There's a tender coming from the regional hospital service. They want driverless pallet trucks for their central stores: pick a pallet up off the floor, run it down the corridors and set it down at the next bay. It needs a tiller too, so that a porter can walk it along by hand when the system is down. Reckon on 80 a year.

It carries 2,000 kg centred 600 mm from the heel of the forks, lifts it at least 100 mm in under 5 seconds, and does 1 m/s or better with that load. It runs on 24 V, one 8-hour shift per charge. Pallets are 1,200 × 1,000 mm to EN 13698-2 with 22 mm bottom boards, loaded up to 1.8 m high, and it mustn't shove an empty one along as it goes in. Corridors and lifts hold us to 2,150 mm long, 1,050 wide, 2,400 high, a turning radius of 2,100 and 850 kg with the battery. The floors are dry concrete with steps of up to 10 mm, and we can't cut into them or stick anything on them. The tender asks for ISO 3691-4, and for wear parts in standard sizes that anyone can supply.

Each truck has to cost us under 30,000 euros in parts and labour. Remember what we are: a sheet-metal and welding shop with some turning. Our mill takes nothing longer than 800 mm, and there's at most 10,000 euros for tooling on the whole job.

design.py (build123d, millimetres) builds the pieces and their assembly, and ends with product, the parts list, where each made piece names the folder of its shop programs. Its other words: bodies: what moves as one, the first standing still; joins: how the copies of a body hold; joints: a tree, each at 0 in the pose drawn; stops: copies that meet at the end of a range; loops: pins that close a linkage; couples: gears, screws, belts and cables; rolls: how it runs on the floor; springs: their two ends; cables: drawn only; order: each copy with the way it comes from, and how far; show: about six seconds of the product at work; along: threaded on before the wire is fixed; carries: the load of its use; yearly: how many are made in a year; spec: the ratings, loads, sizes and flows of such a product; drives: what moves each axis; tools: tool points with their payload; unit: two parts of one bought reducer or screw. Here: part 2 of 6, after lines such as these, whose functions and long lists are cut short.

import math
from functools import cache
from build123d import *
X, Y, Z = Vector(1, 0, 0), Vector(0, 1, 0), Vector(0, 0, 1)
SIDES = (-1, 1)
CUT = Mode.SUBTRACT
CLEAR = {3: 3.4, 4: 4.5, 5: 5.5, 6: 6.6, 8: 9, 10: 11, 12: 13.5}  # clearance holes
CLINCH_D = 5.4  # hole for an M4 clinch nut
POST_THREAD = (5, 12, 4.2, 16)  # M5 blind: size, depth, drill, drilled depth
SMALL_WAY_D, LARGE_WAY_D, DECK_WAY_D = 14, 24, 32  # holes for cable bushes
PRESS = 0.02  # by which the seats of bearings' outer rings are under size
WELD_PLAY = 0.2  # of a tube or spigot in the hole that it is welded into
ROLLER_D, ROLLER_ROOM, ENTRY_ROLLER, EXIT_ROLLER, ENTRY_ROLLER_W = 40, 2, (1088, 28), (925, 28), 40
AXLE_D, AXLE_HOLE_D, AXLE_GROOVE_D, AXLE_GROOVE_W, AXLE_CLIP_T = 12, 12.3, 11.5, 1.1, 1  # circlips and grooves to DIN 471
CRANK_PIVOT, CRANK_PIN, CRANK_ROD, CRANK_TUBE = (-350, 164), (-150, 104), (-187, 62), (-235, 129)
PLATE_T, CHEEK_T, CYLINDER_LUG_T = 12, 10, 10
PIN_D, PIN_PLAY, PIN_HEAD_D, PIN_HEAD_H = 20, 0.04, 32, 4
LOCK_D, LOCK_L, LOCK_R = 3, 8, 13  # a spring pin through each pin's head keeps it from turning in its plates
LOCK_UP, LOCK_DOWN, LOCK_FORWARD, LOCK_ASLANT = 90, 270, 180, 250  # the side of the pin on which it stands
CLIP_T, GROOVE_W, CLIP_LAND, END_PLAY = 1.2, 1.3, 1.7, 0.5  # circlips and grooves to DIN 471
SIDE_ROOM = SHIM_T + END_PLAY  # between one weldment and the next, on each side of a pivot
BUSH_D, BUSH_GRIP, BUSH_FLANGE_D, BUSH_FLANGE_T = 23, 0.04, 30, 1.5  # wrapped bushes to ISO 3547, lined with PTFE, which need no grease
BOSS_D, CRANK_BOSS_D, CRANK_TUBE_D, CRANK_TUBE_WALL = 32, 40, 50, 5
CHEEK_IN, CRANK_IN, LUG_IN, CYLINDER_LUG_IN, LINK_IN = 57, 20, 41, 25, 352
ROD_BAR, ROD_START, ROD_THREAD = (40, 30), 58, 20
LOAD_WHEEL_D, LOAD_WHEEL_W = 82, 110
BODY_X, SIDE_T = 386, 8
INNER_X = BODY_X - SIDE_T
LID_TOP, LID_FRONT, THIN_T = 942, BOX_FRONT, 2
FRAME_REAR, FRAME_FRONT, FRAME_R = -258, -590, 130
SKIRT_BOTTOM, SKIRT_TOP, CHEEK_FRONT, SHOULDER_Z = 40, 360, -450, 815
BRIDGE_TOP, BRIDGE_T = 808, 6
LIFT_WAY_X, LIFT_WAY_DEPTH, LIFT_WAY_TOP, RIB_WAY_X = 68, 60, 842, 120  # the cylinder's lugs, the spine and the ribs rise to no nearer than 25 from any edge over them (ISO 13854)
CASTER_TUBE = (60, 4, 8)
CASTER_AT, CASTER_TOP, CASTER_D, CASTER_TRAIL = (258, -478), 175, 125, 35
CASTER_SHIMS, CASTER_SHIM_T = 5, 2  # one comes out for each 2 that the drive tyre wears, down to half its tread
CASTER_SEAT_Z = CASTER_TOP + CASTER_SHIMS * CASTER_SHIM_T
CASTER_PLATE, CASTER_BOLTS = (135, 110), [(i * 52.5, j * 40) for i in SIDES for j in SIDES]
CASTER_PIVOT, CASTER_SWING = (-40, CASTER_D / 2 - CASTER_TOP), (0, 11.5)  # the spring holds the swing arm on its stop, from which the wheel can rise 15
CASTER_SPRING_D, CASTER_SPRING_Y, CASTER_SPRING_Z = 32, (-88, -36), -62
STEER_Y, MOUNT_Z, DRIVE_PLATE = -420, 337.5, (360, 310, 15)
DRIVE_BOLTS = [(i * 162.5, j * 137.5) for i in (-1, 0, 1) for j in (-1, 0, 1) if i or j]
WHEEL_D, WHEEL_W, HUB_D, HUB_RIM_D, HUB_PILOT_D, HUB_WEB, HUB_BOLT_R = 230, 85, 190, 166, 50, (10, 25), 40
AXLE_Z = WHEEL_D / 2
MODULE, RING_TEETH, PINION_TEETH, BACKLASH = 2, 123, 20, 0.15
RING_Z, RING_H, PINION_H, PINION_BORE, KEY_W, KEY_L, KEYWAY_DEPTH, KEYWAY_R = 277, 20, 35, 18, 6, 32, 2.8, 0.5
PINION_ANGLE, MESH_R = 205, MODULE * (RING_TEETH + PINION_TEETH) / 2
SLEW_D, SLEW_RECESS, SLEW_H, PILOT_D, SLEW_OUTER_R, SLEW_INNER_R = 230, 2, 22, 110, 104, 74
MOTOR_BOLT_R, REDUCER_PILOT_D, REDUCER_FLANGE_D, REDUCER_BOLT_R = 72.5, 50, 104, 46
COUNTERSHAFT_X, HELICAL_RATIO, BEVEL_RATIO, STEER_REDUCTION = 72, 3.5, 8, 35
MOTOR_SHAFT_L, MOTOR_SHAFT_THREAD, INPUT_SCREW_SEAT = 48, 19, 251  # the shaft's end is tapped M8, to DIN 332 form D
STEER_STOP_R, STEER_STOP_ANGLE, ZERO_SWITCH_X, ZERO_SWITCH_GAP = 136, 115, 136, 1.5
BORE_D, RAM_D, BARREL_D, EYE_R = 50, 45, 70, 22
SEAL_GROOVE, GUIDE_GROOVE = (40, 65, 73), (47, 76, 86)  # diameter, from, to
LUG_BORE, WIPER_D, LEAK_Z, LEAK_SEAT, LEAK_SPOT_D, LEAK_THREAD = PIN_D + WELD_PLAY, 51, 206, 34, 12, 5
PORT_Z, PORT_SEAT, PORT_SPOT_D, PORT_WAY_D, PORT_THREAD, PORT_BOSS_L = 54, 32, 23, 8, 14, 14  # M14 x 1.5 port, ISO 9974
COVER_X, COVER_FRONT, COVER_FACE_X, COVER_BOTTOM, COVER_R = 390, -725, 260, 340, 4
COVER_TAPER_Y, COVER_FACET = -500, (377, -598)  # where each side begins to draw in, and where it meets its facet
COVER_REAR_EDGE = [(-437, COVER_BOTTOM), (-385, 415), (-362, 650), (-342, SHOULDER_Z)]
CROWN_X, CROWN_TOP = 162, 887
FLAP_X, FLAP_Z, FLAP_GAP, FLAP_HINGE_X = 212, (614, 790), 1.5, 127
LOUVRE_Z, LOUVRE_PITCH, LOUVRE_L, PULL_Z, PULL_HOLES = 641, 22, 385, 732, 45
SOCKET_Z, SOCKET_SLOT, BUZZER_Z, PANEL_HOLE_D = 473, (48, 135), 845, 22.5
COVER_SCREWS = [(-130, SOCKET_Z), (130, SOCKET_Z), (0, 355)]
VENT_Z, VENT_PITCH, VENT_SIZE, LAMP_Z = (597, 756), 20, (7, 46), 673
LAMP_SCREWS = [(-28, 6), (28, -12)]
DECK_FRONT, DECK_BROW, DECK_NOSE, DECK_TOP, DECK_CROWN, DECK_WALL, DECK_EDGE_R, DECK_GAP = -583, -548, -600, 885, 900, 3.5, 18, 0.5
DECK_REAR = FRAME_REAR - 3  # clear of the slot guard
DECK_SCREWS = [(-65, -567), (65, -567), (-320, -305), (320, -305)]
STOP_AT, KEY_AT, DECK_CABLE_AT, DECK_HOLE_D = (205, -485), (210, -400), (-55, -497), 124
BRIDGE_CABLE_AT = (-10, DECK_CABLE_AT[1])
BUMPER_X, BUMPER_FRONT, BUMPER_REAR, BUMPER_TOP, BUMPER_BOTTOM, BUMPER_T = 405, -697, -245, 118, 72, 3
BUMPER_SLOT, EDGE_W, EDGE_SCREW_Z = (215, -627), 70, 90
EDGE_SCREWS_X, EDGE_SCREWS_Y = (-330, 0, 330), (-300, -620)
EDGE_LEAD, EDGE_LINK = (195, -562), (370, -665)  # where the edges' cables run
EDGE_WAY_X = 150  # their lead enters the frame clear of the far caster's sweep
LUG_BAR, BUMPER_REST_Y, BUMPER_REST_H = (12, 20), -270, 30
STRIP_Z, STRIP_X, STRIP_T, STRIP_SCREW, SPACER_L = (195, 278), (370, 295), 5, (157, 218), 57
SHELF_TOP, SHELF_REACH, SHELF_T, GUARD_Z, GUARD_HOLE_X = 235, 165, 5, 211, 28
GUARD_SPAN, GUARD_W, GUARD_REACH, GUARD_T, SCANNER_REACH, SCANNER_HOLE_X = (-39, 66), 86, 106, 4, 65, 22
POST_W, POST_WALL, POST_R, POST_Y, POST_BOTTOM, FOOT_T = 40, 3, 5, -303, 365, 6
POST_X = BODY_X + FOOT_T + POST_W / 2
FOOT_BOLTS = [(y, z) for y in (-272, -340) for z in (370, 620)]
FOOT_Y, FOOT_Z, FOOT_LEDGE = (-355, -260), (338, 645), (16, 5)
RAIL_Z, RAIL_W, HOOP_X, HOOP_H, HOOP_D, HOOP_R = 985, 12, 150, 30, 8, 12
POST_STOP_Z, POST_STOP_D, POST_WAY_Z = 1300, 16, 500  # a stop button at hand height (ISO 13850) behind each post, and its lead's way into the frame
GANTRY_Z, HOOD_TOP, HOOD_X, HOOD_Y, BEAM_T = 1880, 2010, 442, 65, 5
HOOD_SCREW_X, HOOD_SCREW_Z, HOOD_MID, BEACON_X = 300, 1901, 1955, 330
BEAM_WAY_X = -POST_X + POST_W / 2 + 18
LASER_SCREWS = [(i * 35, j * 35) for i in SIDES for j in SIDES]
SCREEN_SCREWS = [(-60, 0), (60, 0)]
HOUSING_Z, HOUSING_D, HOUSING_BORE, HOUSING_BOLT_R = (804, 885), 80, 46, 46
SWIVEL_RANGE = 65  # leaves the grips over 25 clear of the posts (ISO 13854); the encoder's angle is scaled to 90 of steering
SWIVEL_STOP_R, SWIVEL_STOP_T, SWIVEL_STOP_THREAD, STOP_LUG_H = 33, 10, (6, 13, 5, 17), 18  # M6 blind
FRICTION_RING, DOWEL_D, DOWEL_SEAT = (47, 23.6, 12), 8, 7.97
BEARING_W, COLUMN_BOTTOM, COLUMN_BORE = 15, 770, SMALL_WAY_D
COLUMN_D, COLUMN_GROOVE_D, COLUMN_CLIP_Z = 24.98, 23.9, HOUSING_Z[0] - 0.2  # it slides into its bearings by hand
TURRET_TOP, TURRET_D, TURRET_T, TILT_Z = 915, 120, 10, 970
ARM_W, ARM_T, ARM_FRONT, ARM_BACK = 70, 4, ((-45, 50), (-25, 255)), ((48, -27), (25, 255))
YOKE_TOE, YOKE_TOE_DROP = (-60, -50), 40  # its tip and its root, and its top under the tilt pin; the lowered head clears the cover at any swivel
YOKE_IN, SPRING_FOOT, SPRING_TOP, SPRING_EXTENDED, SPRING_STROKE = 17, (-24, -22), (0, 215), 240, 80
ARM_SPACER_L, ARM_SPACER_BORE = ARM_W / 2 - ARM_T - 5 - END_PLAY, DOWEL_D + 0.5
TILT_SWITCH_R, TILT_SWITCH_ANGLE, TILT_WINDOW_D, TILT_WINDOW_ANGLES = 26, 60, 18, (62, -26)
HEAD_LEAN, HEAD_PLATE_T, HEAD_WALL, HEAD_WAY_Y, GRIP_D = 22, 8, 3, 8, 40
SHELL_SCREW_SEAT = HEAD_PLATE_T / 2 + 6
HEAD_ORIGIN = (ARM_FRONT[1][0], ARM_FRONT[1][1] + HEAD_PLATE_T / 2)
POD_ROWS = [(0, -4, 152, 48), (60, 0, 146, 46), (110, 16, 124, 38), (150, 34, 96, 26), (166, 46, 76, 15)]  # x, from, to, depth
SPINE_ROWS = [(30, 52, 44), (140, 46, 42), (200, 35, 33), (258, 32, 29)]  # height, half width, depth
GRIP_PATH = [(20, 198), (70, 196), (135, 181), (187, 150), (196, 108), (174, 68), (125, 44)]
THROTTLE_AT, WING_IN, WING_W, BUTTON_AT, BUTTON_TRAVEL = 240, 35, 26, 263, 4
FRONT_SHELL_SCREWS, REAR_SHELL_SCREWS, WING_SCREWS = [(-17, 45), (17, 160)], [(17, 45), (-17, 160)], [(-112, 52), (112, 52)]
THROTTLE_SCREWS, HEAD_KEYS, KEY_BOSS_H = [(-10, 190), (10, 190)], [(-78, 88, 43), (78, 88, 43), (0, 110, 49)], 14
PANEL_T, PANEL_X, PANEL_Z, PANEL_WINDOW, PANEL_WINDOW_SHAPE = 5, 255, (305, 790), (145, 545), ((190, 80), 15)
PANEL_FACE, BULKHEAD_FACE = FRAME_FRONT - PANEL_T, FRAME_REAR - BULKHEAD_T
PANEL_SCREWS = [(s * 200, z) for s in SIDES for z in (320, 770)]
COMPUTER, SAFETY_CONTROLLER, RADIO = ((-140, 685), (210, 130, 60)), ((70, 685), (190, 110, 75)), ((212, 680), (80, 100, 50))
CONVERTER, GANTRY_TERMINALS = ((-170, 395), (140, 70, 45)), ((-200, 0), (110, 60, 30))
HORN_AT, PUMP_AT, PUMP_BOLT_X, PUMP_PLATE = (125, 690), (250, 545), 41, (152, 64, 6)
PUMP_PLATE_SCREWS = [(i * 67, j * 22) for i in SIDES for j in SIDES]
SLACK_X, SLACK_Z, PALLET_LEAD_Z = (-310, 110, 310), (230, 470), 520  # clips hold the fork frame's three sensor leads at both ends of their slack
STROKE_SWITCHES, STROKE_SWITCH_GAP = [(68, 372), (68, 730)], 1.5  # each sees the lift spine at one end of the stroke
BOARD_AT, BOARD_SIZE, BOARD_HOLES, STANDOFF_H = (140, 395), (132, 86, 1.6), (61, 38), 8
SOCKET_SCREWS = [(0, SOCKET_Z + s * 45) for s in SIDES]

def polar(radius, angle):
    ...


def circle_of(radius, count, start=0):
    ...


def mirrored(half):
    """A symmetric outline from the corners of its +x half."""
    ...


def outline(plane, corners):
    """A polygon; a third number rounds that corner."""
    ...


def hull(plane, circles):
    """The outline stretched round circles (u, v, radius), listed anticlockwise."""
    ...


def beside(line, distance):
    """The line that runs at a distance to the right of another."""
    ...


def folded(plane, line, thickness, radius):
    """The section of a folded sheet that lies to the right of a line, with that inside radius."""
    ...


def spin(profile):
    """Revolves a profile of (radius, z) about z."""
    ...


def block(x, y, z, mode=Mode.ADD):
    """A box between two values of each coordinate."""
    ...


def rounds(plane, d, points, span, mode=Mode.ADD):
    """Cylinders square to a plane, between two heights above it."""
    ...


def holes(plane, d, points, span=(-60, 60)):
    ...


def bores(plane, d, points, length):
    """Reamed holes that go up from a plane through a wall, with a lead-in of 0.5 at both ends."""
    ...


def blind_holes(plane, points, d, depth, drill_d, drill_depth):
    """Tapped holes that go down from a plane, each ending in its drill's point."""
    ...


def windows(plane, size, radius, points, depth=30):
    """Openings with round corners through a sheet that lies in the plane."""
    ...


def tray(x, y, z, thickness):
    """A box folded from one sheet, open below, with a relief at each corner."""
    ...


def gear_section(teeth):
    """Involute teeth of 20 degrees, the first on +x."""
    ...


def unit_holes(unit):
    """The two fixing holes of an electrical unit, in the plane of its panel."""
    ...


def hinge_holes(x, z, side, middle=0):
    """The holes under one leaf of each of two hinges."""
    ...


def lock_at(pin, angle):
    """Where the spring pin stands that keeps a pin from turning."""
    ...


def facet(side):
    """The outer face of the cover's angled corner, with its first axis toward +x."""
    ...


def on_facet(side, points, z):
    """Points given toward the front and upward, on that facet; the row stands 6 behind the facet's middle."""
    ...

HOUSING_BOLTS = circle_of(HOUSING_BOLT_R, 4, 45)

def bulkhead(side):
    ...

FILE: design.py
def make_pump_bulkhead():
    """Carries the power pack, the horn and the stroke switches"""
    with BuildPart() as part:
        bulkhead(1)
        holes(Plane.XZ, 20, [(PUMP_AT[0] + s * PUMP_BOLT_X, PUMP_AT[1]) for s in SIDES])
        holes(Plane.XZ, 6, [(PUMP_AT[0] + x, PUMP_AT[1] + z) for x, z in PUMP_PLATE_SCREWS])
        holes(Plane.XZ, 12, STROKE_SWITCHES)
        holes(Plane.XZ, SMALL_WAY_D, [(SLACK_X[1], PALLET_LEAD_Z)])
        holes(Plane.XZ, 5, [(HORN_AT[0], HORN_AT[1] - 55)])
    return part.part


def make_pump_plate():
    """Bolted to the power pack on the bench, and to the bulkhead from the front"""
    with BuildPart() as part:
        with BuildSketch():
            RectangleRounded(*PUMP_PLATE[:2], 6)
        extrude(amount=PUMP_PLATE[2])
        holes(Plane.XY, CLEAR[10], mirrored([(PUMP_BOLT_X, 0)]))
        holes(Plane.XY, CLEAR[6], PUMP_PLATE_SCREWS)
    return part.part


def make_bridge():
    """Ties the frame's cheeks together and carries the tiller"""
    level = Plane.XY.offset(BRIDGE_TOP)
    with BuildPart() as part:
        extrude(folded(Plane.YZ, [(FRAME_FRONT, 745), (FRAME_FRONT, BRIDGE_TOP), (FRAME_REAR, BRIDGE_TOP)], BRIDGE_T, 9), PANEL_X, both=True)
        extrude(outline(level, mirrored([(PANEL_X, -555), (INNER_X, CHEEK_FRONT + 10), (INNER_X, FRAME_REAR)])), -BRIDGE_T)
        windows(level, (2 * LIFT_WAY_X, 2 * LIFT_WAY_DEPTH), 8, [(0, FRAME_REAR)], BRIDGE_T)
        holes(level, 62.3, [(0, STEER_Y)], (0, -BRIDGE_T))
        holes(level, 6, [(x, STEER_Y + y) for x, y in HOUSING_BOLTS], (0, -BRIDGE_T))
        holes(level, 4, [(s * 42, STEER_Y) for s in SIDES], (0, -BRIDGE_T))
        holes(level, LARGE_WAY_D, [STOP_AT, KEY_AT, BRIDGE_CABLE_AT], (0, -BRIDGE_T))
        holes(Plane.XZ.offset(-FRAME_FRONT), 6, [p for p in PANEL_SCREWS if p[1] > SKIRT_TOP], (0, -BRIDGE_T))
    return part.part


def make_crank_lug():
    """Hangs the crank from the frame's floor"""
    y = CRANK_PIVOT[0]
    with BuildPart() as part:
        extrude(hull(Plane.YZ, [(*CRANK_PIVOT, 28), (y + 55, MOUNT_Z - 3, 3), (y - 55, MOUNT_Z - 3, 3)]), PLATE_T)
        bores(Plane.YZ, PIN_D, [CRANK_PIVOT], PLATE_T)
        holes(Plane.YZ, LOCK_D, [lock_at(CRANK_PIVOT, LOCK_UP)])
    return part.part


def make_caster_post():
    """Square tube"""
    width, wall, radius = CASTER_TUBE
    with BuildPart() as part:
        with BuildSketch():
            RectangleRounded(width, width, radius)
            RectangleRounded(width - 2 * wall, width - 2 * wall, radius - wall, mode=CUT)
        extrude(amount=MOUNT_Z - CASTER_SEAT_Z - PLATE_T)
    return part.part


def make_caster_seat():
    """Its middle hole vents the post"""
    with BuildPart() as part:
        with BuildSketch():
            RectangleRounded(CASTER_PLATE[0] + 5, CASTER_PLATE[1] + 5, 12)
        extrude(amount=PLATE_T)
        holes(Plane.XY, 10, CASTER_BOLTS)
        holes(Plane.XY, 16, [(0, 0)])
    return part.part


def make_caster_shim():
    """A pack of them sets each caster's height to the drive wheel's"""
    with BuildPart() as part:
        with BuildSketch():
            RectangleRounded(*CASTER_PLATE, 12)
        extrude(amount=CASTER_SHIM_T)
        holes(Plane.XY, CLEAR[10], CASTER_BOLTS)
    return part.part


def make_bumper_arm():
    """Carries the bumper plate"""
    with BuildPart() as part:
        extrude(outline(Plane.XY, mirrored([(20, -685, 8), (20, BUMPER_SLOT[1]), (45, FRAME_FRONT)])), -PLATE_T)
        holes(Plane.XY, 10, [(0, BUMPER_SLOT[1])])
    return part.part


def make_lug(height):
    """A block from flat bar; it hangs from z = 0."""
    with BuildPart() as part:
        Box(*LUG_BAR, height, align=(Align.CENTER, Align.CENTER, Align.MAX))
    return part.part


def make_bumper_rest():
    """Bears the bumper plate's rear end under a foot"""
    return make_lug(BUMPER_REST_H)


def make_post(length, d):
    """A spacer that is welded on at its foot and tapped at its top."""
    with BuildPart() as part:
        spin([(0, 0), (d / 2, 0), (d / 2, length - 0.5), (d / 2 - 0.5, length), (0, length)])
        blind_holes(Plane.XY.offset(length), [(0, 0)], *POST_THREAD)
    return part.part


def make_deck_post():
    return make_post(DECK_TOP - DECK_WALL - BRIDGE_TOP, 12)


def make_cover_post():
    return make_post(PANEL_FACE - COVER_FRONT - THIN_T, 16)


def make_electronics_panel():
    """Stands in the front cover's overhang"""
    with BuildPart() as part:
        extrude(outline(Plane.XZ, mirrored([(PANEL_X, PANEL_Z[0], 8), (PANEL_X, PANEL_Z[1], 8)])), PANEL_T)
        windows(Plane.XZ, *PANEL_WINDOW_SHAPE, mirrored([PANEL_WINDOW]))
        holes(Plane.XZ, CLEAR[6], PANEL_SCREWS)
        holes(Plane.XZ, CLEAR[5], SOCKET_SCREWS)
        holes(Plane.XZ, 5, [p for unit in (COMPUTER, SAFETY_CONTROLLER, RADIO, CONVERTER) for p in unit_holes(unit)])
        holes(Plane.XZ, 3, [(BOARD_AT[0] + i * BOARD_HOLES[0], BOARD_AT[1] + j * BOARD_HOLES[1]) for i in SIDES for j in SIDES])
    return part.part


def make_output_board():
    """Switches the horn, each turn lamp, the lowering valve and the pump contactor"""
    with BuildPart() as part:
        with BuildSketch():
            Rectangle(*BOARD_SIZE[:2])
        extrude(amount=BOARD_SIZE[2])
        holes(Plane.XY, 3.2, [(i * BOARD_HOLES[0], j * BOARD_HOLES[1]) for i in SIDES for j in SIDES])
    return part.part


# Drive unit, about the steering axis

PINION_AT = polar(MESH_R, PINION_ANGLE)
REDUCER_BOLTS = [(PINION_AT[0] + x, PINION_AT[1] + y) for x, y in circle_of(REDUCER_BOLT_R, 4, 45)]
RING_BOLTS, SLEW_BOLTS = circle_of(SLEW_INNER_R, 8, 22.5), circle_of(SLEW_OUTER_R, 6)
MOTOR_BOLTS, HUB_BOLTS = circle_of(MOTOR_BOLT_R, 4, 45), circle_of(HUB_BOLT_R, 6)


def make_drive_plate():
    """Its underside is z = 0."""
    with BuildPart() as part:
        with BuildSketch():
            RectangleRounded(*DRIVE_PLATE[:2], 10)
        extrude(amount=DRIVE_PLATE[2])
        holes(Plane.XY, SLEW_D, [(0, 0)], (0, SLEW_RECESS))
        holes(Plane.XY, PILOT_D, [(0, 0)])
        holes(Plane.XY, REDUCER_PILOT_D, [PINION_AT])
        holes(Plane.XY, CLEAR[12], DRIVE_BOLTS)
        holes(Plane.XY, 12, [(ZERO_SWITCH_X, 0)])
        holes(Plane.XY, CLEAR[8], SLEW_BOLTS)
        holes(Plane.XY, 8, MOTOR_BOLTS)
        holes(Plane.XY, 6, REDUCER_BOLTS)
    return part.part


def make_steering_stop():
    """Hangs under the drive plate; the gearbox's nose meets it 11 degrees past the steering's range."""
    with BuildPart() as part:
        extrude(outline(Plane.YZ, mirrored([(20, 0), (20, -62, 3)])), PLATE_T)
    return part.part


def make_ring_gear():
    with BuildPart() as part:
        extrude(gear_section(RING_TEETH), RING_H)
        holes(Plane.XY, PILOT_D, [(0, 0)])
        chamfer(part.edges().filter_by(GeomType.CIRCLE).filter_by(lambda e: abs(e.radius - PILOT_D / 2) < 0.01), 1)
        holes(Plane.XY, CLEAR[8], RING_BOLTS)
    return part.part


def make_steering_pinion():
    with BuildPart() as part:
        extrude(gear_section(PINION_TEETH), PINION_H)
        holes(Plane.XY, PINION_BORE, [(0, 0)])
        chamfer(part.edges().filter_by(GeomType.CIRCLE).filter_by(lambda e: abs(e.radius - PINION_BORE / 2) < 0.01), 0.5)
        windows(Plane.XY, (PINION_BORE, KEY_W), KEYWAY_R, [(KEYWAY_DEPTH, 0)], PINION_H)  # keyway to DIN 6885
    return part.part


def make_wheel_hub():
    """Bought with its tread; its outer face is toward +z."""
    half, outer, rim, pilot = WHEEL_W / 2, HUB_D / 2, HUB_RIM_D / 2, HUB_PILOT_D / 2
    with BuildPart() as part:
        spin([(pilot, HUB_WEB[0] + 1), (pilot + 1, HUB_WEB[0]), (rim, HUB_WEB[0], 3), (rim, -half), (outer - 1, -half), (outer, 1 - half), (outer, half - 1), (outer - 1, half),
              (rim, half), (rim, HUB_WEB[1], 3), (pilot, HUB_WEB[1])])
        holes(Plane.XY, CLEAR[10], HUB_BOLTS)
    return part.part


# Cover and top deck

COVER_LINE = mirrored([(COVER_X, COVER_REAR_EDGE[-1][0]), (COVER_X, COVER_TAPER_Y), COVER_FACET, (COVER_FACE_X, COVER_FRONT)])


def make_front_cover():
    front = Plane.XZ.offset(-COVER_FRONT)
    with BuildPart() as part:
        extrude(folded(Plane.XY.offset(COVER_BOTTOM), COVER_LINE, THIN_T, COVER_R), SHOULDER_Z - COVER_BOTTOM)
        extrude(outline(front, mirrored([(CROWN_X, SHOULDER_Z), (CROWN_X, CROWN_TOP, 2 * THIN_T)])), -THIN_T)
        extrude(outline(Plane.YZ, [*COVER_REAR_EDGE, (COVER_REAR_EDGE[-1][0], COVER_BOTTOM)]), COVER_X, both=True, mode=CUT)
        windows(front, (2 * FLAP_X, FLAP_Z[1] - FLAP_Z[0] + FLAP_GAP / 2), 4, [(0, sum(FLAP_Z) / 2 - FLAP_GAP / 4)])
        windows(front, SOCKET_SLOT, 6, [(0, SOCKET_Z)])
        holes(front, PANEL_HOLE_D, [(0, BUZZER_Z)])
        holes(front, CLEAR[6], COVER_SCREWS)
        holes(front, CLINCH_D, hinge_holes(FLAP_HINGE_X, FLAP_Z[0], -1))
        for side in SIDES:
            for z in VENT_Z:
                windows(facet(side), VENT_SIZE, VENT_SIZE[0] / 2, on_facet(side, [(k * VENT_PITCH, 0) for k in range(-2, 3)], z), 5)
            holes(facet(side), CLEAR[4], on_facet(side, LAMP_SCREWS, LAMP_Z), (-5, 5))
            holes(facet(side), 12, on_facet(side, [(0, 0)], LAMP_Z), (-5, 5))
    return part.part


def make_cover_top():
    """The ledges and the raised centre, folded as one hat; its tongue laps onto the deck."""
    inner = beside(COVER_LINE, THIN_T)
    plan = mirrored([(*inner[3], COVER_R), (*inner[2], COVER_R), inner[1], (372, inner[1][1]), (310, DECK_FRONT + 6), (CROWN_X + 10, DECK_FRONT + 6), (CROWN_X + 10, DECK_BROW + 8)])
    with BuildPart() as part:
        hat = [(-COVER_X, SHOULDER_Z), (-CROWN_X, SHOULDER_Z), (-CROWN_X, CROWN_TOP), (CROWN_X, CROWN_TOP), (CROWN_X, SHOULDER_Z), (COVER_X, SHOULDER_Z)]
        extrude(folded(Plane.XZ.offset(-COVER_FRONT), hat, THIN_T, THIN_T), COVER_FRONT + 490)
        extrude(outline(Plane.XY.offset(SHOULDER_Z - 10), plan), 100, mode=Mode.INTERSECT)
        rear = [(DECK_FRONT - 1, SHOULDER_Z - 10), (DECK_FRONT - 1, SHOULDER_Z + THIN_T), (DECK_BROW - 2, CROWN_TOP - 2 * THIN_T), (DECK_BROW - 2, CROWN_TOP), (-500, CROWN_TOP), (-500, SHOULDER_Z - 10)]
        for side in SIDES:
            extrude(outline(Plane.YZ.offset(side * (CROWN_X - 8)), rear), side * 20, mode=CUT)
        holes(Plane.XY.offset(CROWN_TOP), CLEAR[6], DECK_SCREWS[:2], (0, -THIN_T))
    return part.part


def make_service_flap():
    low, high = FLAP_Z[0] + FLAP_GAP / 2, FLAP_Z[1] - FLAP_GAP
    with BuildPart() as part:
        extrude(outline(Plane.XZ, mirrored([(FLAP_X - FLAP_GAP, low, 3), (FLAP_X - FLAP_GAP, high, 3)])), -THIN_T)
        windows(Plane.XZ, (LOUVRE_L, 4), 2, [(0, LOUVRE_Z + k * LOUVRE_PITCH) for k in range(4)])
        holes(Plane.XZ, CLINCH_D, hinge_holes(FLAP_HINGE_X, FLAP_Z[0], 1))
        holes(Plane.XZ, CLEAR[4], mirrored([(PULL_HOLES, PULL_Z)]))
    return part.part


def make_flap_stop():
    """The flap shuts against it"""
    with BuildPart() as part:
        extrude(outline(Plane.XZ, mirrored([(120, FLAP_Z[1] - 12, 3), (120, FLAP_Z[1] + 20, 3)])), -THIN_T)
    return part.part


@cache
def deck_form(wall):
    """The deck as a solid, or with a wall the room under it."""
    crown = wall * math.tan(math.radians(30))

    def section(z):
        height = DECK_TOP - SHOULDER_Z
        lean, front = [(travel * (z - SHOULDER_Z) + wall * math.hypot(travel, height)) / height for travel in (8, DECK_BROW - DECK_FRONT)]
        flank = math.atan2(DECK_FRONT + front - DECK_NOSE - lean, 40 + (lean - wall) / 2)
        shift = wall * math.tan(flank / 2)
        corners = [(95 - (lean - wall) / 2 - shift, DECK_NOSE + lean, 40 - lean), (135 - shift, DECK_FRONT + front, 12 + wall), (BODY_X - lean, DECK_FRONT + front, 90 - lean), (BODY_X - lean, DECK_REAR - lean, 36 - lean)]
        return outline(Plane.XY.offset(z), mirrored(corners)).face()

    with BuildPart() as part:
        loft([section(SHOULDER_Z), section(DECK_TOP - wall)], ruled=True)
        fillet(part.edges().group_by(Axis.Z)[-1], DECK_EDGE_R - wall)
        plan = mirrored([(250 - crown, -530 + crown, 30 - crown), (275 - crown, -300 - crown, 30 - crown)])
        extrude(outline(Plane.XY.offset(DECK_TOP - wall), plan), DECK_CROWN - DECK_TOP, taper=30)
        fillet(part.edges().group_by(Axis.Z)[-1], 9 - wall)
    return part.part


def make_top_deck():
    skin, room = deck_form(0), deck_form(DECK_WALL)
    with BuildPart() as part:
        add(skin)
        add(room, mode=CUT)
        split(bisect_by=Plane.XY.offset(SHOULDER_Z + DECK_GAP))
        block((-LIFT_WAY_X, LIFT_WAY_X), (DECK_REAR, DECK_REAR - 20), (SHOULDER_Z, LIFT_WAY_TOP), CUT)
        level = Plane.XY.offset(DECK_TOP)
        holes(level, DECK_HOLE_D, [(0, STEER_Y)], (0, 20))
        holes(level, PANEL_HOLE_D, [STOP_AT, KEY_AT], (0, 20))
        holes(level, DECK_WAY_D, [DECK_CABLE_AT], (0, 20))
        holes(level, CLEAR[6], DECK_SCREWS, (-10, 1))
    return part.part


# Bumper, front strip and scanner mounts

def make_bumper_plate():
    with BuildPart() as part:
        tray((-BUMPER_X, BUMPER_X), (BUMPER_FRONT, 0), (BUMPER_BOTTOM, BUMPER_TOP), BUMPER_T)
        block((-BUMPER_X, BUMPER_X), (BUMPER_REAR, 0), (BUMPER_BOTTOM, BUMPER_TOP), CUT)
        extrude(outline(Plane.XY.offset(BUMPER_TOP), mirrored([(BODY_X + 2, FRAME_FRONT - 2, FRAME_R + 2), (BODY_X + 2, 0)])), -BUMPER_T, mode=CUT)
        windows(Plane.XY.offset(BUMPER_TOP), (105, 20), 10, mirrored([BUMPER_SLOT]))
        holes(Plane.XZ.offset(-BUMPER_FRONT), CLEAR[6], [(x, EDGE_SCREW_Z) for x in EDGE_SCREWS_X])
        holes(Plane.YZ, CLEAR[6], [(y, EDGE_SCREW_Z) for y in EDGE_SCREWS_Y], (-BUMPER_X, BUMPER_X))
        holes(Plane.XZ.offset(-BUMPER_FRONT), 10, [(x, EDGE_SCREW_Z) for x in (-EDGE_LINK[0], EDGE_WAY_X, EDGE_LINK[0])])
        holes(Plane.YZ, 10, [(EDGE_LINK[1], EDGE_SCREW_Z)], (-BUMPER_X, BUMPER_X))
    return part.part


def make_front_strip():
    with BuildPart() as part:
        extrude(outline(Plane.XZ, mirrored([(x, z, 4) for x, z in zip(STRIP_X, STRIP_Z)])), STRIP_T)
        holes(Plane.XZ, CLEAR[8], mirrored([STRIP_SCREW]))
    return part.part


def make_scanner_shield():
    """Welded behind the front strip, it stands between the two scanners, which would dazzle each other along the truck's front"""
    rear, back, edge = FRAME_FRONT - 2, FRAME_FRONT - SPACER_L, STRIP_Z[0] - 3
    with BuildPart() as part:
        extrude(outline(Plane.YZ, [(rear, 150), (back - 13, 150, 3), (back - 13, edge, 3), (back, edge), (back, edge + 38), (rear, edge + 38)]), STRIP_T / 2, both=True)
    return part.part


def make_sleeve(d, bore, length):
    with BuildPart() as part:
        spin([(bore / 2, 0), (d / 2 - 0.5, 0), (d / 2, 0.5), (d / 2, length - 0.5), (d / 2 - 0.5, length), (bore / 2, length)])
    return part.part


def make_strip_spacer():
    """Holds the strip off the frame"""
    return make_sleeve(28, CLEAR[8], SPACER_L)


def make_scanner_shelf():
    """From the centre of the frame's round corner; it reaches out along -y."""
    level = Plane.XY.offset(SHELF_TOP)
    with BuildPart() as part:
        extrude(folded(Plane.YZ, [(-SHELF_REACH, GUARD_Z - 20), (-SHELF_REACH, SHELF_TOP), (-FRAME_R, SHELF_TOP)], SHELF_T, SHELF_T), GUARD_W / 2 + 2, both=True)
        extrude(outline(level, mirrored([(GUARD_W / 2 + 2, 12 - SHELF_REACH), (64, 12 - SHELF_REACH, 6), (99, -101), (0.5, 0)])), -SHELF_T)
        holes(level, 2 * FRAME_R, [(0, 0)], (0, -SHELF_T))
        holes(Plane.XZ.offset(SHELF_REACH), 5, mirrored([(GUARD_HOLE_X, GUARD_Z)]), (0, -SHELF_T))
        holes(Plane.XZ.offset(SHELF_REACH), SMALL_WAY_D, [(0, GUARD_Z)], (0, -SHELF_T))
    return part.part


def make_scanner_guard():
    """From the middle of its fixing holes; it reaches out along -y."""
    low, high = GUARD_SPAN
    with BuildPart() as part:
        extrude(folded(Plane.YZ, [(-GUARD_REACH + 6, high), (0, high), (0, low), (-GUARD_REACH + 6, low)], GUARD_T, GUARD_T), GUARD_W / 2, both=True)
        fillet(part.edges().filter_by(Axis.Z).group_by(Axis.Y)[0], 8)
        holes(Plane.XZ, CLEAR[5], mirrored([(GUARD_HOLE_X, 0)]), (0, GUARD_T))
        holes(Plane.XZ, SMALL_WAY_D, [(0, 0)], (0, GUARD_T))
        holes(Plane.XY.offset(low), CLEAR[4], mirrored([(SCANNER_HOLE_X, -SCANNER_REACH)]), (0, GUARD_T))
    return part.part


# Gantry

def gantry_post(side):
    """Its foot is mitred up toward the outside."""
    half = POST_W / 2
    with BuildPart() as part:
        with BuildSketch(Plane.XY.offset(POST_BOTTOM - half)):
            RectangleRounded(POST_W, POST_W, POST_R)
            RectangleRounded(POST_W - 2 * POST_WALL, POST_W - 2 * POST_WALL, POST_R - POST_WALL, mode=CUT)
        extrude(amount=GANTRY_Z - POST_BOTTOM + half)
        split(bisect_by=Plane((0, 0, POST_BOTTOM), z_dir=(-side, 0, 1)))
        holes(Plane.YZ, SMALL_WAY_D, [(0, POST_WAY_Z)], (0, -side * half))
        holes(Plane.XZ, POST_STOP_D, [(0, POST_STOP_Z)], (0, -half))  # M16 x 1
    return part.part


def make_near_gantry_post():
    return gantry_post(-1)


def make_far_gantry_post():
    return gantry_post(1)


def make_post_foot():
    with BuildPart() as part:
        extrude(outline(Plane.YZ, [(FOOT_Y[i], FOOT_Z[j], 5) for i, j in ((1, 0), (1, 1), (0, 1), (0, 0))]), FOOT_T)
        holes(Plane.YZ, CLEAR[8], FOOT_BOLTS)
        holes(Plane.YZ, LARGE_WAY_D, [(POST_Y, POST_WAY_Z)])
    return part.part


def make_foot_ledge():
    """A flat bar under the post's foot."""
    with BuildPart() as part:
        block((-FOOT_LEDGE[0] / 2, FOOT_LEDGE[0] / 2), FOOT_Y, (-FOOT_LEDGE[1] / 2, FOOT_LEDGE[1] / 2))
    return part.part

def make_cross_rail():
    with BuildPart() as part:
        Box(2 * POST_X - POST_W, RAIL_W, RAIL_W)
    return part.part


def make_cable_hoop():
    with BuildPart() as part:
        with BuildLine(Plane.XZ):
            FilletPolyline((-HOOP_X, 0), (-HOOP_X, HOOP_H), (HOOP_X, HOOP_H), (HOOP_X, 0), radius=HOOP_R)
        with BuildSketch():
            with Locations((-HOOP_X, 0)):
                Circle(HOOP_D / 2)
        sweep()
    return part.part


def make_gantry_beam():
    """Joins the posts under the hood"""
    half = HOOD_Y - THIN_T - 0.3
    with BuildPart() as part:
        extrude(folded(Plane.YZ, [(half, GANTRY_Z + 36), (half, GANTRY_Z), (-half, GANTRY_Z), (-half, GANTRY_Z + 36)], BEAM_T, BEAM_T), HOOD_X - 5, both=True)
        holes(Plane.XY.offset(GANTRY_Z), LARGE_WAY_D, [(BEAM_WAY_X, 0)], (0, BEAM_T))
        holes(Plane.XZ, 5, mirrored([(HOOD_SCREW_X, HOOD_SCREW_Z)]), (-HOOD_Y, HOOD_Y))
        holes(Plane.XY.offset(GANTRY_Z), 5, unit_holes(GANTRY_TERMINALS), (0, BEAM_T))
    return part.part


def make_gantry_hood():
    """Carries the navigation laser, the beacons and the screen"""
    top, front = Plane.XY.offset(HOOD_TOP), Plane.XZ.offset(HOOD_Y)
    with BuildPart() as part:
        tray((-HOOD_X, HOOD_X), (-HOOD_Y, HOOD_Y), (GANTRY_Z, HOOD_TOP), THIN_T)
        holes(Plane.XZ, CLEAR[5], mirrored([(HOOD_SCREW_X, HOOD_SCREW_Z)]), (-HOOD_Y, HOOD_Y))
        holes(top, PANEL_HOLE_D, [(-BEACON_X, 0), (0, 0), (BEACON_X, 0)], (0, -THIN_T))
        holes(top, CLEAR[5], LASER_SCREWS, (0, -THIN_T))
        holes(front, CLEAR[4], [(x, HOOD_MID + z) for x, z in SCREEN_SCREWS], (0, -THIN_T))
        holes(front, PANEL_HOLE_D, [(0, HOOD_MID)], (0, -THIN_T))
    return part.part


# Tiller

SWIVEL_STOP_SCREWS = [polar(SWIVEL_STOP_R, 180 + (k - 1.5) * 50) for k in range(4)]
TILT_SWITCH_AT = polar(TILT_SWITCH_R, TILT_SWITCH_ANGLE)


def make_tiller_housing():
    """Seats for two 6205 bearings"""
    (low, high), seat, outer, bore = HOUSING_Z, (52 - PRESS) / 2, HOUSING_D / 2, HOUSING_BORE / 2
    with BuildPart() as part:
        spin([(26.5, low), (30.5, low), (31, low + 0.5), (31, BRIDGE_TOP), (54, BRIDGE_TOP), (54, BRIDGE_TOP + 10), (outer, BRIDGE_TOP + 10), (outer, high - 0.5), (outer - 0.5, high), (26.5, high),
              (seat, high - 0.5), (seat, high - BEARING_W), (bore, high - BEARING_W), (bore, low + BEARING_W), (seat, low + BEARING_W), (seat, low + 0.5)])
        holes(Plane.XY.offset(BRIDGE_TOP), CLEAR[6], HOUSING_BOLTS, (0, 10))
        blind_holes(Plane.XY.offset(high), SWIVEL_STOP_SCREWS, *SWIVEL_STOP_THREAD)
    return part.part


def make_swivel_stop():
    """A sector on the housing; the turret's lug meets one of its ends at full lock"""
    apex = Vector(-LUG_BAR[1] / 2 / math.sin(math.radians(SWIVEL_RANGE)), 0)
    ends = [apex + Vector(polar(3 * HOUSING_D, s * SWIVEL_RANGE)) for s in SIDES]
    with BuildPart() as part:
        with BuildSketch():
            Circle(HOUSING_D / 2)
            Circle(BOSS_D / 2 + 3, mode=CUT)
            Polygon(*[(p.X, p.Y) for p in (apex, *ends)], align=None, mode=CUT)
        extrude(amount=SWIVEL_STOP_T)
        holes(Plane.XY, CLEAR[6], SWIVEL_STOP_SCREWS)
    return part.part


def make_stop_lug():
    """Hangs under the turret"""
    return make_lug(STOP_LUG_H)


def make_friction_ring():
    """Squeezed by a tenth between housing and column, it keeps the tiller still while the truck drives itself"""
    d, bore, height = FRICTION_RING
    with BuildPart() as part:
        rounds(Plane.XY, d, [(0, 0)], (0, height))
        holes(Plane.XY, bore, [(0, 0)])
    return part.part


def make_tiller_column():
    """Hollow for the tiller's cable"""
    clip, high = COLUMN_CLIP_Z, HOUSING_Z[1]
    bore, seat, groove = COLUMN_BORE / 2, COLUMN_D / 2, COLUMN_GROOVE_D / 2
    with BuildPart() as part:
        spin([(bore, COLUMN_BOTTOM), (seat - 1, COLUMN_BOTTOM), (seat, COLUMN_BOTTOM + 1), (seat, clip - GROOVE_W), (groove, clip - GROOVE_W), (groove, clip), (seat, clip), (seat, high),
              (BOSS_D / 2, high), (BOSS_D / 2, TURRET_TOP - 1), (BOSS_D / 2 - 1, TURRET_TOP), (bore, TURRET_TOP)])
    return part.part


def make_tiller_turret():
    with BuildPart() as part:
        rounds(Plane.XY, TURRET_D, [(0, 0)], (0, -TURRET_T))
        holes(Plane.XY, BOSS_D + WELD_PLAY, [(0, 0)])
    return part.part


def arm_back(z):
    """Where the inner face of the arm's back plate lies at a height."""
    (y0, z0), (y1, z1) = beside(ARM_BACK, -ARM_T)
    return y0 + (y1 - y0) * (z - z0) / (z1 - z0)


def make_yoke_cheek():
    """Its heel stops the arm upright and its toe stops it down; the far one of the two carries the tilt switch."""
    foot, (tip, root) = TURRET_TOP - TILT_Z, YOKE_TOE
    toe = [(-38, -YOKE_TOE_DROP), (tip, -YOKE_TOE_DROP), (root, foot)]
    with BuildPart() as part:
        extrude(outline(Plane.YZ, [*toe, (arm_back(foot), foot), (arm_back(-18), -18), (26, 34, 20), (-30, 34, 22), (-38, -15)]), PLATE_T)
        bores(Plane.YZ, BUSH_D, [(0, 0)], PLATE_T)
        bores(Plane.YZ, DOWEL_SEAT, [SPRING_FOOT], PLATE_T)
        holes(Plane.YZ, 8, [TILT_SWITCH_AT])  # M8 x 1
    return part.part


ARM_FACE = Plane((0, *ARM_FRONT[0]), x_dir=X, z_dir=Vector(0, *ARM_FRONT[1]) - Vector(0, *ARM_FRONT[0]))
ARM_REAR = Plane((0, *ARM_BACK[0]), x_dir=X, z_dir=X.cross(Vector(0, *ARM_BACK[1]) - Vector(0, *ARM_BACK[0])))


def arm_half(hand):
    """One side of a tapered channel; its web ends above the yoke and lands on the yoke's toes when the arm is down."""
    half, length = ARM_W / 2, math.dist(*ARM_FRONT)
    low, high = [ARM_FACE.from_local_coords((0, 3 * ARM_T, z)) for z in (0, length - 1)]
    with BuildPart() as part:
        extrude(folded(ARM_FACE, [(half, 3 * ARM_T), (half, 0), (-half, 0), (-half, 3 * ARM_T)], ARM_T, ARM_T), length - 1)
        side = [(low.Y, low.Z), (-25, ARM_BACK[0][1], 26), ARM_BACK[0], ARM_BACK[1], (high.Y, ARM_BACK[1][1]), (high.Y, high.Z)]
        for x in (-half, half - ARM_T):
            extrude(outline(Plane.YZ.offset(x), side), ARM_T)
        bores(Plane.YZ.offset(-half), PIN_D, [(0, 0)], ARM_W)
        bores(Plane.YZ.offset(-half), DOWEL_SEAT, [SPRING_TOP], ARM_W)
        holes(Plane.YZ, LOCK_D, [lock_at((0, 0), LOCK_UP)], (0, -half))
        holes(Plane.YZ, TILT_WINDOW_D, [polar(TILT_SWITCH_R, angle) for angle in TILT_WINDOW_ANGLES], (0, half))  # the tilt switch sees steel from 18 to 66 degrees, and none at either stop
        split(bisect_by=Plane.YZ, keep=Keep.TOP if hand > 0 else Keep.BOTTOM)  # welded down the middle and dressed
    return part.part


def make_near_arm_half():
    return arm_half(-1)


def make_far_arm_half():
    return arm_half(1)


def make_arm_back():
    with BuildPart() as part:
        block((ARM_T - ARM_W / 2, ARM_W / 2 - ARM_T), (0, math.dist(*ARM_BACK) - 1), (0, ARM_T))
    return part.part


# The head is drawn across x, up its own y, and toward the truck's front along z.
HEAD = Plane((0, *HEAD_ORIGIN), x_dir=X, z_dir=(0, *polar(1, 180 + HEAD_LEAN)))


def make_head_plate():
    """Caps the arm and carries the head's shells and throttle"""
    middle = [(ARM_BACK[1][0], HEAD_ORIGIN[1]), HEAD_ORIGIN, tuple(a + b for a, b in zip(HEAD_ORIGIN, polar(204, 90 + HEAD_LEAN)))]
    through = (-HEAD_PLATE_T, HEAD_PLATE_T)
    with BuildPart() as part:
        extrude(folded(Plane.YZ, beside(middle, -HEAD_PLATE_T / 2), HEAD_PLATE_T, 10), ARM_W / 2, both=True)
        for side in SIDES:
            extrude(outline(HEAD, [(side * ARM_W / 2, 110), (side * 22, 190), (side * 22, 205), (side * ARM_W / 2, 205)]), HEAD_PLATE_T, both=True, mode=CUT)
        holes(Plane.XY.offset(HEAD_ORIGIN[1]), SMALL_WAY_D, [(0, HEAD_WAY_Y)], through)
        holes(HEAD, 5, [*FRONT_SHELL_SCREWS, *REAR_SHELL_SCREWS], through)
        holes(HEAD, 4, THROTTLE_SCREWS, through)
    return part.part


def half_round(plane, centre, half_width, depth):
    """Half an ellipse that stands on its chord."""
    with BuildSketch(plane) as sketch:
        with Locations((centre, 0)):
            Ellipse(half_width, depth)
        split(bisect_by=Plane.XZ, keep=Keep.BOTTOM)
    return sketch.sketch


@cache
def head_half(wall):
    """One half of the head's pod and spine as a solid, or with a wall the room inside."""
    rows = [(-x, *rest) for x, *rest in reversed(POD_ROWS[1:])] + POD_ROWS
    with BuildPart() as part:
        loft([half_round(Plane.YZ.offset(x - wall * x / POD_ROWS[-1][0]), (low + high) / 2, (high - low) / 2 - wall, depth - wall).face() for x, low, high, depth in rows])
        sections = []
        for height, half, depth in SPINE_ROWS:
            plane = Plane.XZ.offset(-height - wall * (height in (SPINE_ROWS[0][0], SPINE_ROWS[-1][0])))
            sections.append(outline(plane, [(half - wall, 0), (half - wall, depth - wall, 20 - wall), (wall - half, depth - wall, 20 - wall), (wall - half, 0)]).face())
        loft(sections)
    return part.part


@cache
def grip_half():
    with BuildPart() as part:
        with BuildLine() as path:
            Spline(*GRIP_PATH)
        way = path.line % 0
        sweep(half_round(Plane(path.line @ 0, x_dir=Z.cross(way), z_dir=way), 0, GRIP_D / 2, GRIP_D / 2 - 1), path.line)
    return part.part


@cache
def head_shell(side):
    """The front (1) or rear (-1) shell, lying on its parting face; the rear one is drawn turned over."""
    skin, room, grip = head_half(0), head_half(HEAD_WALL), grip_half()
    upright = Plane((0, 0, 0), x_dir=X, z_dir=(0, math.cos(math.radians(HEAD_LEAN)), -side * math.sin(math.radians(HEAD_LEAN))))
    screws = [(side * x, y) for x, y in (FRONT_SHELL_SCREWS if side > 0 else REAR_SHELL_SCREWS)]

    def neck(play, low, high):
        return outline(upright.offset(low), mirrored([(ARM_W / 2 + play, side * -(play + 3), play), (ARM_W / 2 + play, side * (52 + play), play)])), high - low

    with BuildPart() as part:
        add([skin, grip, grip.mirror(Plane.YZ)])
        extrude(*neck(6, -14, 32))
        split(bisect_by=Plane.XY)
        add(room, mode=CUT)
        extrude(*neck(1, -20, 26), mode=CUT)
        block((-ARM_W / 2 - 1, ARM_W / 2 + 1), (0, 60), (0, HEAD_PLATE_T / 2 + 1), CUT)
        for screw, height in zip(screws, (43, 38)):
            rounds(Plane.XY, 16, [screw], (HEAD_PLATE_T / 2, height))
        holes(Plane.XY, CLEAR[5], screws)
        holes(Plane.XY, 10.5, screws, (SHELL_SCREW_SEAT, 60))
        rounds(Plane.XY, 15, WING_SCREWS, (0, 32))
        if side > 0:
            holes(Plane.XY, CLEAR[4], WING_SCREWS)
            holes(Plane.XY, 9.5, WING_SCREWS, (6, 60))
        else:
            holes(Plane.XY, 3.2, WING_SCREWS, (0, 18))
            for x, y, height in HEAD_KEYS:
                rounds(Plane.XY, 26, [(x, y)], (height - KEY_BOSS_H, height))
                holes(Plane.XY, 16.5, [(x, y)])
                holes(Plane.XY, 23, [(x, y)], (height, 60))
        holes(Plane.YZ, 9.5, [(THROTTLE_AT, 0)])
    return part.part


def make_head_front_shell():
    return head_shell(1)


def make_head_rear_shell():
    return head_shell(-1)


def make_throttle_wing():
    """On the flat of the throttle's shaft, along z."""
    with BuildPart() as part:
        extrude(hull(Plane.XY, [(22, -1, 12), (0, 2, 20), (-22, -1, 12), (0, 0, 19)]), WING_W)
        fillet(part.edges().group_by(Axis.Z)[-1], 5)
        with BuildSketch():
            Circle(4.1)
            with Locations((0, 3.1)):
                Rectangle(10, 4, align=(Align.CENTER, Align.MIN), mode=CUT)
        extrude(amount=WING_W - 6, mode=CUT)
        holes(Plane.XY, CLEAR[3], [(0, 0)])
        holes(Plane.XY, 7, [(0, 0)], (WING_W - 2, WING_W))
    return part.part


def make_belly_button():
    """Its lip hangs over the front of the spine."""
    with BuildPart() as part:
        extrude(outline(Plane.YZ, [(0, -22), (16, -22, 12), (24, 10, 30), (10, 42, 20), (-36, 42, 6), (-36, 33), (0, 33)]), 30, both=True)
        extrude(outline(Plane.XY, mirrored([(28, -37, 24), (28, 25, 26)])), 50, both=True, mode=Mode.INTERSECT)
        extrude(outline(Plane.XZ, mirrored([(28, -23, 20), (28, 43, 20)])), 50, both=True, mode=Mode.INTERSECT)
        holes(Plane.XZ, 10.2, [(0, 0)], (0, -14))
    return part.part


def make_yoke_spacer():
    """Centres the gas spring's lower eye"""
    return make_sleeve(14, DOWEL_D + 0.2, YOKE_IN - 5 - END_PLAY)


def make_arm_spacer():
    """Welded into each half of the arm, it guides the gas spring's upper eye to its pin"""
    return make_sleeve(14, ARM_SPACER_BORE, ARM_SPACER_L)


# Standard parts and bought units, modelled to their outer sizes

@cache
def make_screw(standard, d, length):
    cap_d, button_d = {3: 5.5, 4: 7, 5: 8.5, 6: 10, 8: 13, 10: 16, 12: 18}, {3: 5.7, 4: 7.6, 5: 9.5, 6: 10.5}
    shank = [(0, -length), (d / 2 - 0.5, -length), (d / 2, 0.5 - length), (d / 2, 0)]
    if standard == "ISO4762":
        head, height, key = [(cap_d[d] / 2, 0), (cap_d[d] / 2, 0.9 * d), (0.45 * cap_d[d], d)], d, 0.8 * d
    elif standard == "ISO4026":
        head, height, key = [], 0, 0.5 * d
    elif standard == "ISO7380":
        head, height, key = [(button_d[d] / 2, 0), (button_d[d] / 2, 0.08 * d), (0.37 * button_d[d], 0.36 * d), (0.21 * button_d[d], 0.55 * d)], 0.55 * d, 0.6 * d
    else:
        head, height, key = [(0.95 * d, 0), (0.95 * d, 0.35 * d), (0.55 * d, 0.73 * d)], 0.73 * d, 0.6 * d
    with BuildPart() as part:
        spin([*shank, *head, (0, height)])
        with BuildSketch(Plane.XY.offset(height)):
            RegularPolygon(key / 2, 6, major_radius=False)
        extrude(amount=-(0.55 * height or key), mode=CUT)
    return part.part


@cache
def make_ring(d, bore, height):
    """A washer, a shim or a bearing's ring."""
    with BuildPart() as part:
        spin([(bore / 2, 0), (d / 2, 0), (d / 2, height), (bore / 2, height)])
    return part.part


@cache
def make_nut(across, d, height):
    with BuildPart() as part:
        with BuildSketch():
            RegularPolygon(across / 2, 6, major_radius=False)
            Circle(d / 2, mode=CUT)
        extrude(amount=height)
    return part.part


@cache
def make_dowel(d, length):
    with BuildPart() as part:
        spin([(0, 0), (0.4 * d, 0), (d / 2, 0.1 * d), (d / 2, length - 0.1 * d), (0.4 * d, length), (0, length)])
    return part.part


@cache
def make_circlip(groove, thickness=CLIP_T):
    with BuildPart() as part:
        with BuildSketch():
            Circle(groove / 2 + 2.6)
            with Locations(*[polar(groove / 2 + 2, 90 + s * 17) for s in SIDES]):
                Circle(2)
                Circle(0.9, mode=CUT)
            Circle(groove / 2, mode=CUT)
            Rectangle(2, groove, align=(Align.CENTER, Align.MIN), mode=CUT)
        extrude(amount=thickness)
    return part.part


@cache
def make_turned(*profile):
    """A bought part that is round all over."""
    with BuildPart() as part:
        spin(profile)
    return part.part


def make_clinch_nut():
    return make_turned((2, -0.9), (CLINCH_D / 2, -0.9), (CLINCH_D / 2, 0), (3.95, 0), (3.95, 2), (2, 2))


def make_standoff():
    """Male and female, M3."""
    with BuildPart() as part:
        with BuildSketch():
            RegularPolygon(2.75, 6, major_radius=False)
        extrude(amount=STANDOFF_H)
        rounds(Plane.XY, 3, [(0, 0)], (0, -PANEL_T))
        holes(Plane.XY, 3, [(0, 0)], (2, STANDOFF_H))
    return part.part


def make_bush(length):
    """Its length includes its flange."""
    bore, seat, end = PIN_D / 2 + 0.01, (BUSH_D + BUSH_GRIP) / 2, BUSH_FLANGE_T - length
    return make_turned((bore, end + 0.3), (bore + 0.3, end), (seat - 0.4, end), (seat, end + 0.8), (seat, 0), (BUSH_FLANGE_D / 2, 0),
                       (BUSH_FLANGE_D / 2, BUSH_FLANGE_T), (bore + 1, BUSH_FLANGE_T), (bore, BUSH_FLANGE_T - 1))


def make_piston_seal():
    """A U-cup with its lips toward the oil, drawn into the bore and the groove that they press on."""
    (d, low, high), lip = SEAL_GROOVE, 0.4
    inner, outer = d / 2, BORE_D / 2
    return make_turned((inner - lip, low + 0.7), (inner + 1.2, low + 0.7), ((inner + outer) / 2, low + 4), (outer - 1.2, low + 0.7), (outer + lip, low + 0.7), (outer, high), (inner, high))


def make_guide_strip():
    d, low, high = GUIDE_GROOVE
    return make_turned((d / 2, low + 0.1), (BORE_D / 2 - 0.03, low + 0.1), (BORE_D / 2 - 0.03, high - 0.1), (d / 2, high - 0.1))


def make_leak_fitting():
    with BuildPart() as part:
        with BuildSketch():
            RegularPolygon(4.5, 6, major_radius=False)
        extrude(amount=15)
        rounds(Plane.XY, LEAK_THREAD, [(0, 0)], (0, -4))
        holes(Plane.XY, 2.5, [(0, 0)])
    return part.part


def make_port_elbow():
    with BuildPart() as part:
        rounds(Plane.XY, PORT_THREAD, [(0, 0)], (-12, 0))
        with BuildSketch():
            RegularPolygon(9.5, 6, major_radius=False)
        extrude(amount=8)
        block((-9, 9), (-8, 8), (8, 28))
        rounds(Plane.YZ, 15, [(0, 19)], (0, 26))
        holes(Plane.XY, 7, [(0, 0)], (-12, 23))
        holes(Plane.YZ, 7, [(0, 19)], (0, 26))
    return part.part


def make_rod_end():
    with BuildPart() as part:
        rounds(Plane.YZ, 50, [(0, 0)], (-9, 9))
        rounds(Plane.YZ, 29, [(0, 0)], (SIDE_ROOM - CRANK_IN, CRANK_IN - SIDE_ROOM))
        rounds(Plane.XY, ROD_THREAD, [(0, 0)], (18, 78))
        holes(Plane.YZ, PIN_D + 0.02, [(0, 0)])
    return part.part


def make_load_wheel_core():
    half, seat = LOAD_WHEEL_W / 2, (47 - PRESS) / 2
    return make_turned((seat, -half), (31, -half), (31, half), (seat, half), (seat, half - 14), (20, half - 14), (20, 14 - half), (seat, 14 - half))


def make_tyre(d, bore, width):
    return make_turned((bore / 2, -width / 2), (d / 2, -width / 2, 5), (d / 2, width / 2, 5), (bore / 2, width / 2))


def make_pallet_roller(width):
    bore, outer, half = AXLE_HOLE_D / 2, ROLLER_D / 2, width / 2
    return make_turned((bore, -half), (outer, -half, 2), (outer, half, 2), (bore, half))


def make_caster_plate():
    with BuildPart() as part:
        with BuildSketch():
            RectangleRounded(*CASTER_PLATE, 12)
        extrude(amount=-6)
        rounds(Plane.XY, 76, [(0, 0)], (-6, -15))
        rounds(Plane.XY, 20, [(0, 0)], (-15, -24))
        holes(Plane.XY, CLEAR[10], CASTER_BOLTS)
    return part.part


CASTER_AXLE = (CASTER_TRAIL, CASTER_PIVOT[1])


def make_caster_fork():
    """Carries the swing arm's pin and the spring's seat; the ends of the slots in its cheeks stop the axle."""
    seat, reach = CASTER_SPRING_Y[0], CASTER_AXLE[0] - CASTER_PIVOT[0]
    low, high = [Vector(CASTER_PIVOT) + Vector(polar(reach, angle)) for angle in CASTER_SWING]
    with BuildPart() as part:
        rounds(Plane.XY, 76, [(0, 0)], (-15.1, -30))
        block((-37, 37), (seat - 6, 17), (-24, -30))
        block((-37, 37), (seat - 6, seat), (-24, CASTER_SPRING_Z - 20))
        holes(Plane.XY, 20.1, [(0, 0)], (-15, -24.1))
        for x in (-37, 32):
            extrude(hull(Plane.YZ.offset(x), [(*CASTER_PIVOT, 14), (*CASTER_AXLE, 22), (13, -30, 4), (seat - 2, -30, 4), (seat - 2, CASTER_SPRING_Z - 16, 4)]), 5)
        with BuildSketch(Plane.YZ):
            with Locations((low + high) / 2):
                SlotOverall((high - low).length + 12, 12.6, rotation=90 + sum(CASTER_SWING) / 2)
        extrude(amount=40, both=True, mode=CUT)
        rounds(Plane.YZ, 12, [CASTER_PIVOT], (-37, 37))
    return part.part


def make_caster_arm():
    """A bell crank: the wheel's load presses its bridge on the spring, so that the drive wheel keeps its share on an uneven floor."""
    seat = CASTER_SPRING_Y[1]
    with BuildPart() as part:
        for x in (-31.5, 26):
            extrude(hull(Plane.YZ.offset(x), [(*CASTER_PIVOT, 12), (*CASTER_AXLE, 14), (seat + 3, CASTER_SPRING_Z + 14, 4)]), 5.5)
        block((-31.5, 31.5), (seat, seat + 6), (CASTER_SPRING_Z - 18, CASTER_SPRING_Z + 17))
        holes(Plane.YZ, 12.1, [CASTER_PIVOT])
        rounds(Plane.YZ, 12, [CASTER_AXLE], (-37, 37))
    return part.part


def make_slewing_outer_ring():
    with BuildPart() as part:
        spin([(93, 0), (93, -SLEW_H), (SLEW_D / 2 - 0.05, -SLEW_H), (SLEW_D / 2 - 0.05, 0)])
        holes(Plane.XY, 8, SLEW_BOLTS)
    return part.part


SLEW_SEAT = RING_Z + RING_H + 13


def make_slewing_inner_ring():
    with BuildPart() as part:
        spin([(PILOT_D / 2, RING_Z + RING_H), (92.9, RING_Z + RING_H), (92.9, RING_Z + RING_H + SLEW_H), (PILOT_D / 2, RING_Z + RING_H + SLEW_H)])
        holes(Plane.XY.offset(SLEW_SEAT), CLEAR[8], RING_BOLTS)
        holes(Plane.XY.offset(SLEW_SEAT), 14.5, RING_BOLTS, (0, 20))
    return part.part


def make_gearbox_housing():
    """The helical stage lies over the wheel, the bevel stage beside it; its nose works the zero switch and meets the stops."""
    low = WHEEL_D + 6
    with BuildPart() as part:
        extrude(hull(Plane.YZ.offset(48), [(0, AXLE_Z, 80), (50, low + 10, 8), (-50, low + 10, 8)]), 70)
        extrude(outline(Plane.XZ, [(106, 30), (120, 30), (120, low)]), 90, both=True, mode=CUT)
        extrude(hull(Plane.XY.offset(low), [(0, 0, 108), (COUNTERSHAFT_X, 0, 63)]), RING_Z - low)
        block((120, 150), (-15, 15), (RING_Z - 20, RING_Z))
        rounds(Plane.XY, PILOT_D - 0.05, [(0, 0)], (RING_Z, RING_Z + 38))
        rounds(Plane.YZ, 96, [(0, AXLE_Z)], (3, 48))
        holes(Plane.YZ, 45.1, [(0, AXLE_Z)], (0, 104))
        holes(Plane.YZ, 148, [(0, AXLE_Z)], (58, 99))
        holes(Plane.XY, 25.1, [(COUNTERSHAFT_X, 0)], (170, 270))
        holes(Plane.XY, 116, [(COUNTERSHAFT_X, 0)], (low + 5, low + 25))
        holes(Plane.XY, 38, [(0, 0)], (low + 5, RING_Z + 38))
        holes(Plane.XY, 8, RING_BOLTS, (RING_Z - 14, RING_Z))
    return part.part


def make_gearbox_input():
    """Rides on the motor's shaft alone, clear of the housing; a screw draws its bore's floor onto the shaft's end and takes the teeth's thrust."""
    floor = MOUNT_Z - MOTOR_SHAFT_L
    with BuildPart() as part:
        spin([(7, 243), (15.8, 243), (15.8, 262), (18, 262), (18, 314), (11, 314), (11, floor), (CLEAR[8] / 2, floor), (CLEAR[8] / 2, INPUT_SCREW_SEAT), (7, INPUT_SCREW_SEAT)])
        block((0, 13.8), (-3.01, 3.01), (floor, 314), CUT)  # keyway to DIN 6885
    return part.part


def make_gearbox_countershaft():
    return make_turned((0, 170), (7.5, 170), (9.5, 189), (12.5, 192), (12.5, 242), (55.8, 242), (55.8, 260), (12.5, 260), (12.5, 269), (0, 269))


def make_gearbox_output():
    """Along z toward the wheel's outer face, with the crown wheel at its far end."""
    with BuildPart() as part:
        spin([(0, -103), (22.5, -103), (22.5, -97), (72, -97), (72, -82), (55, -80.2), (55, -86), (22.5, -86), (22.5, -2), (54, -2), (54, HUB_WEB[0]),
              (HUB_PILOT_D / 2 - 0.02, HUB_WEB[0]), (HUB_PILOT_D / 2 - 0.02, HUB_WEB[1]), (0, HUB_WEB[1])])
        holes(Plane.XY, 10, HUB_BOLTS, (-2, HUB_WEB[0]))
    return part.part


def make_traction_stator():
    with BuildPart() as part:
        with BuildSketch():
            RectangleRounded(130, 130, 12)
        extrude(amount=144)
        for x, y in circle_of(62 * math.sqrt(2), 4, 45):
            block((x - 20, x + 20), (y - 20, y + 20), (12, 144), CUT)
        for k in range(-3, 4):
            for side in SIDES:
                block((k * 10 - 2, k * 10 + 2), (side * 59, side * 65), (20, 112), CUT)
        block((-65, -86), (-26, 26), (85, 135))
        rounds(Plane.XY, PILOT_D - 0.05, [(0, 0)], (0, -4))
        holes(Plane.XY, 81, [(0, 0)], (14, 126))
        holes(Plane.XY, 22.1, [(0, 0)], (-4, 144))
        holes(Plane.XY, CLEAR[8], MOTOR_BOLTS)
    return part.part


def make_traction_rotor():
    """Sold with a 6 x 6 key in its shaft."""
    with BuildPart() as part:
        spin([(0, MOTOR_SHAFT_THREAD - MOTOR_SHAFT_L), (4, MOTOR_SHAFT_THREAD - MOTOR_SHAFT_L), (4, -MOTOR_SHAFT_L), (11, -MOTOR_SHAFT_L), (11, 15), (40, 15), (40, 125), (11, 125), (11, 158), (42, 158), (42, 164), (6, 164), (6, 200), (0, 200)])
        block((7.5, 13.5), (-3, 3), (-46, -25))
    return part.part


def make_traction_brake():
    return make_turned((11.5, 144), (54, 144), (54, 184, 3), (6.5, 184), (6.5, 164.3), (43, 164.3), (43, 157.7), (11.5, 157.7))


def make_traction_encoder():
    return make_turned((6.5, 184), (29, 184), (29, 210, 3), (0, 210), (0, 201), (6.5, 201))
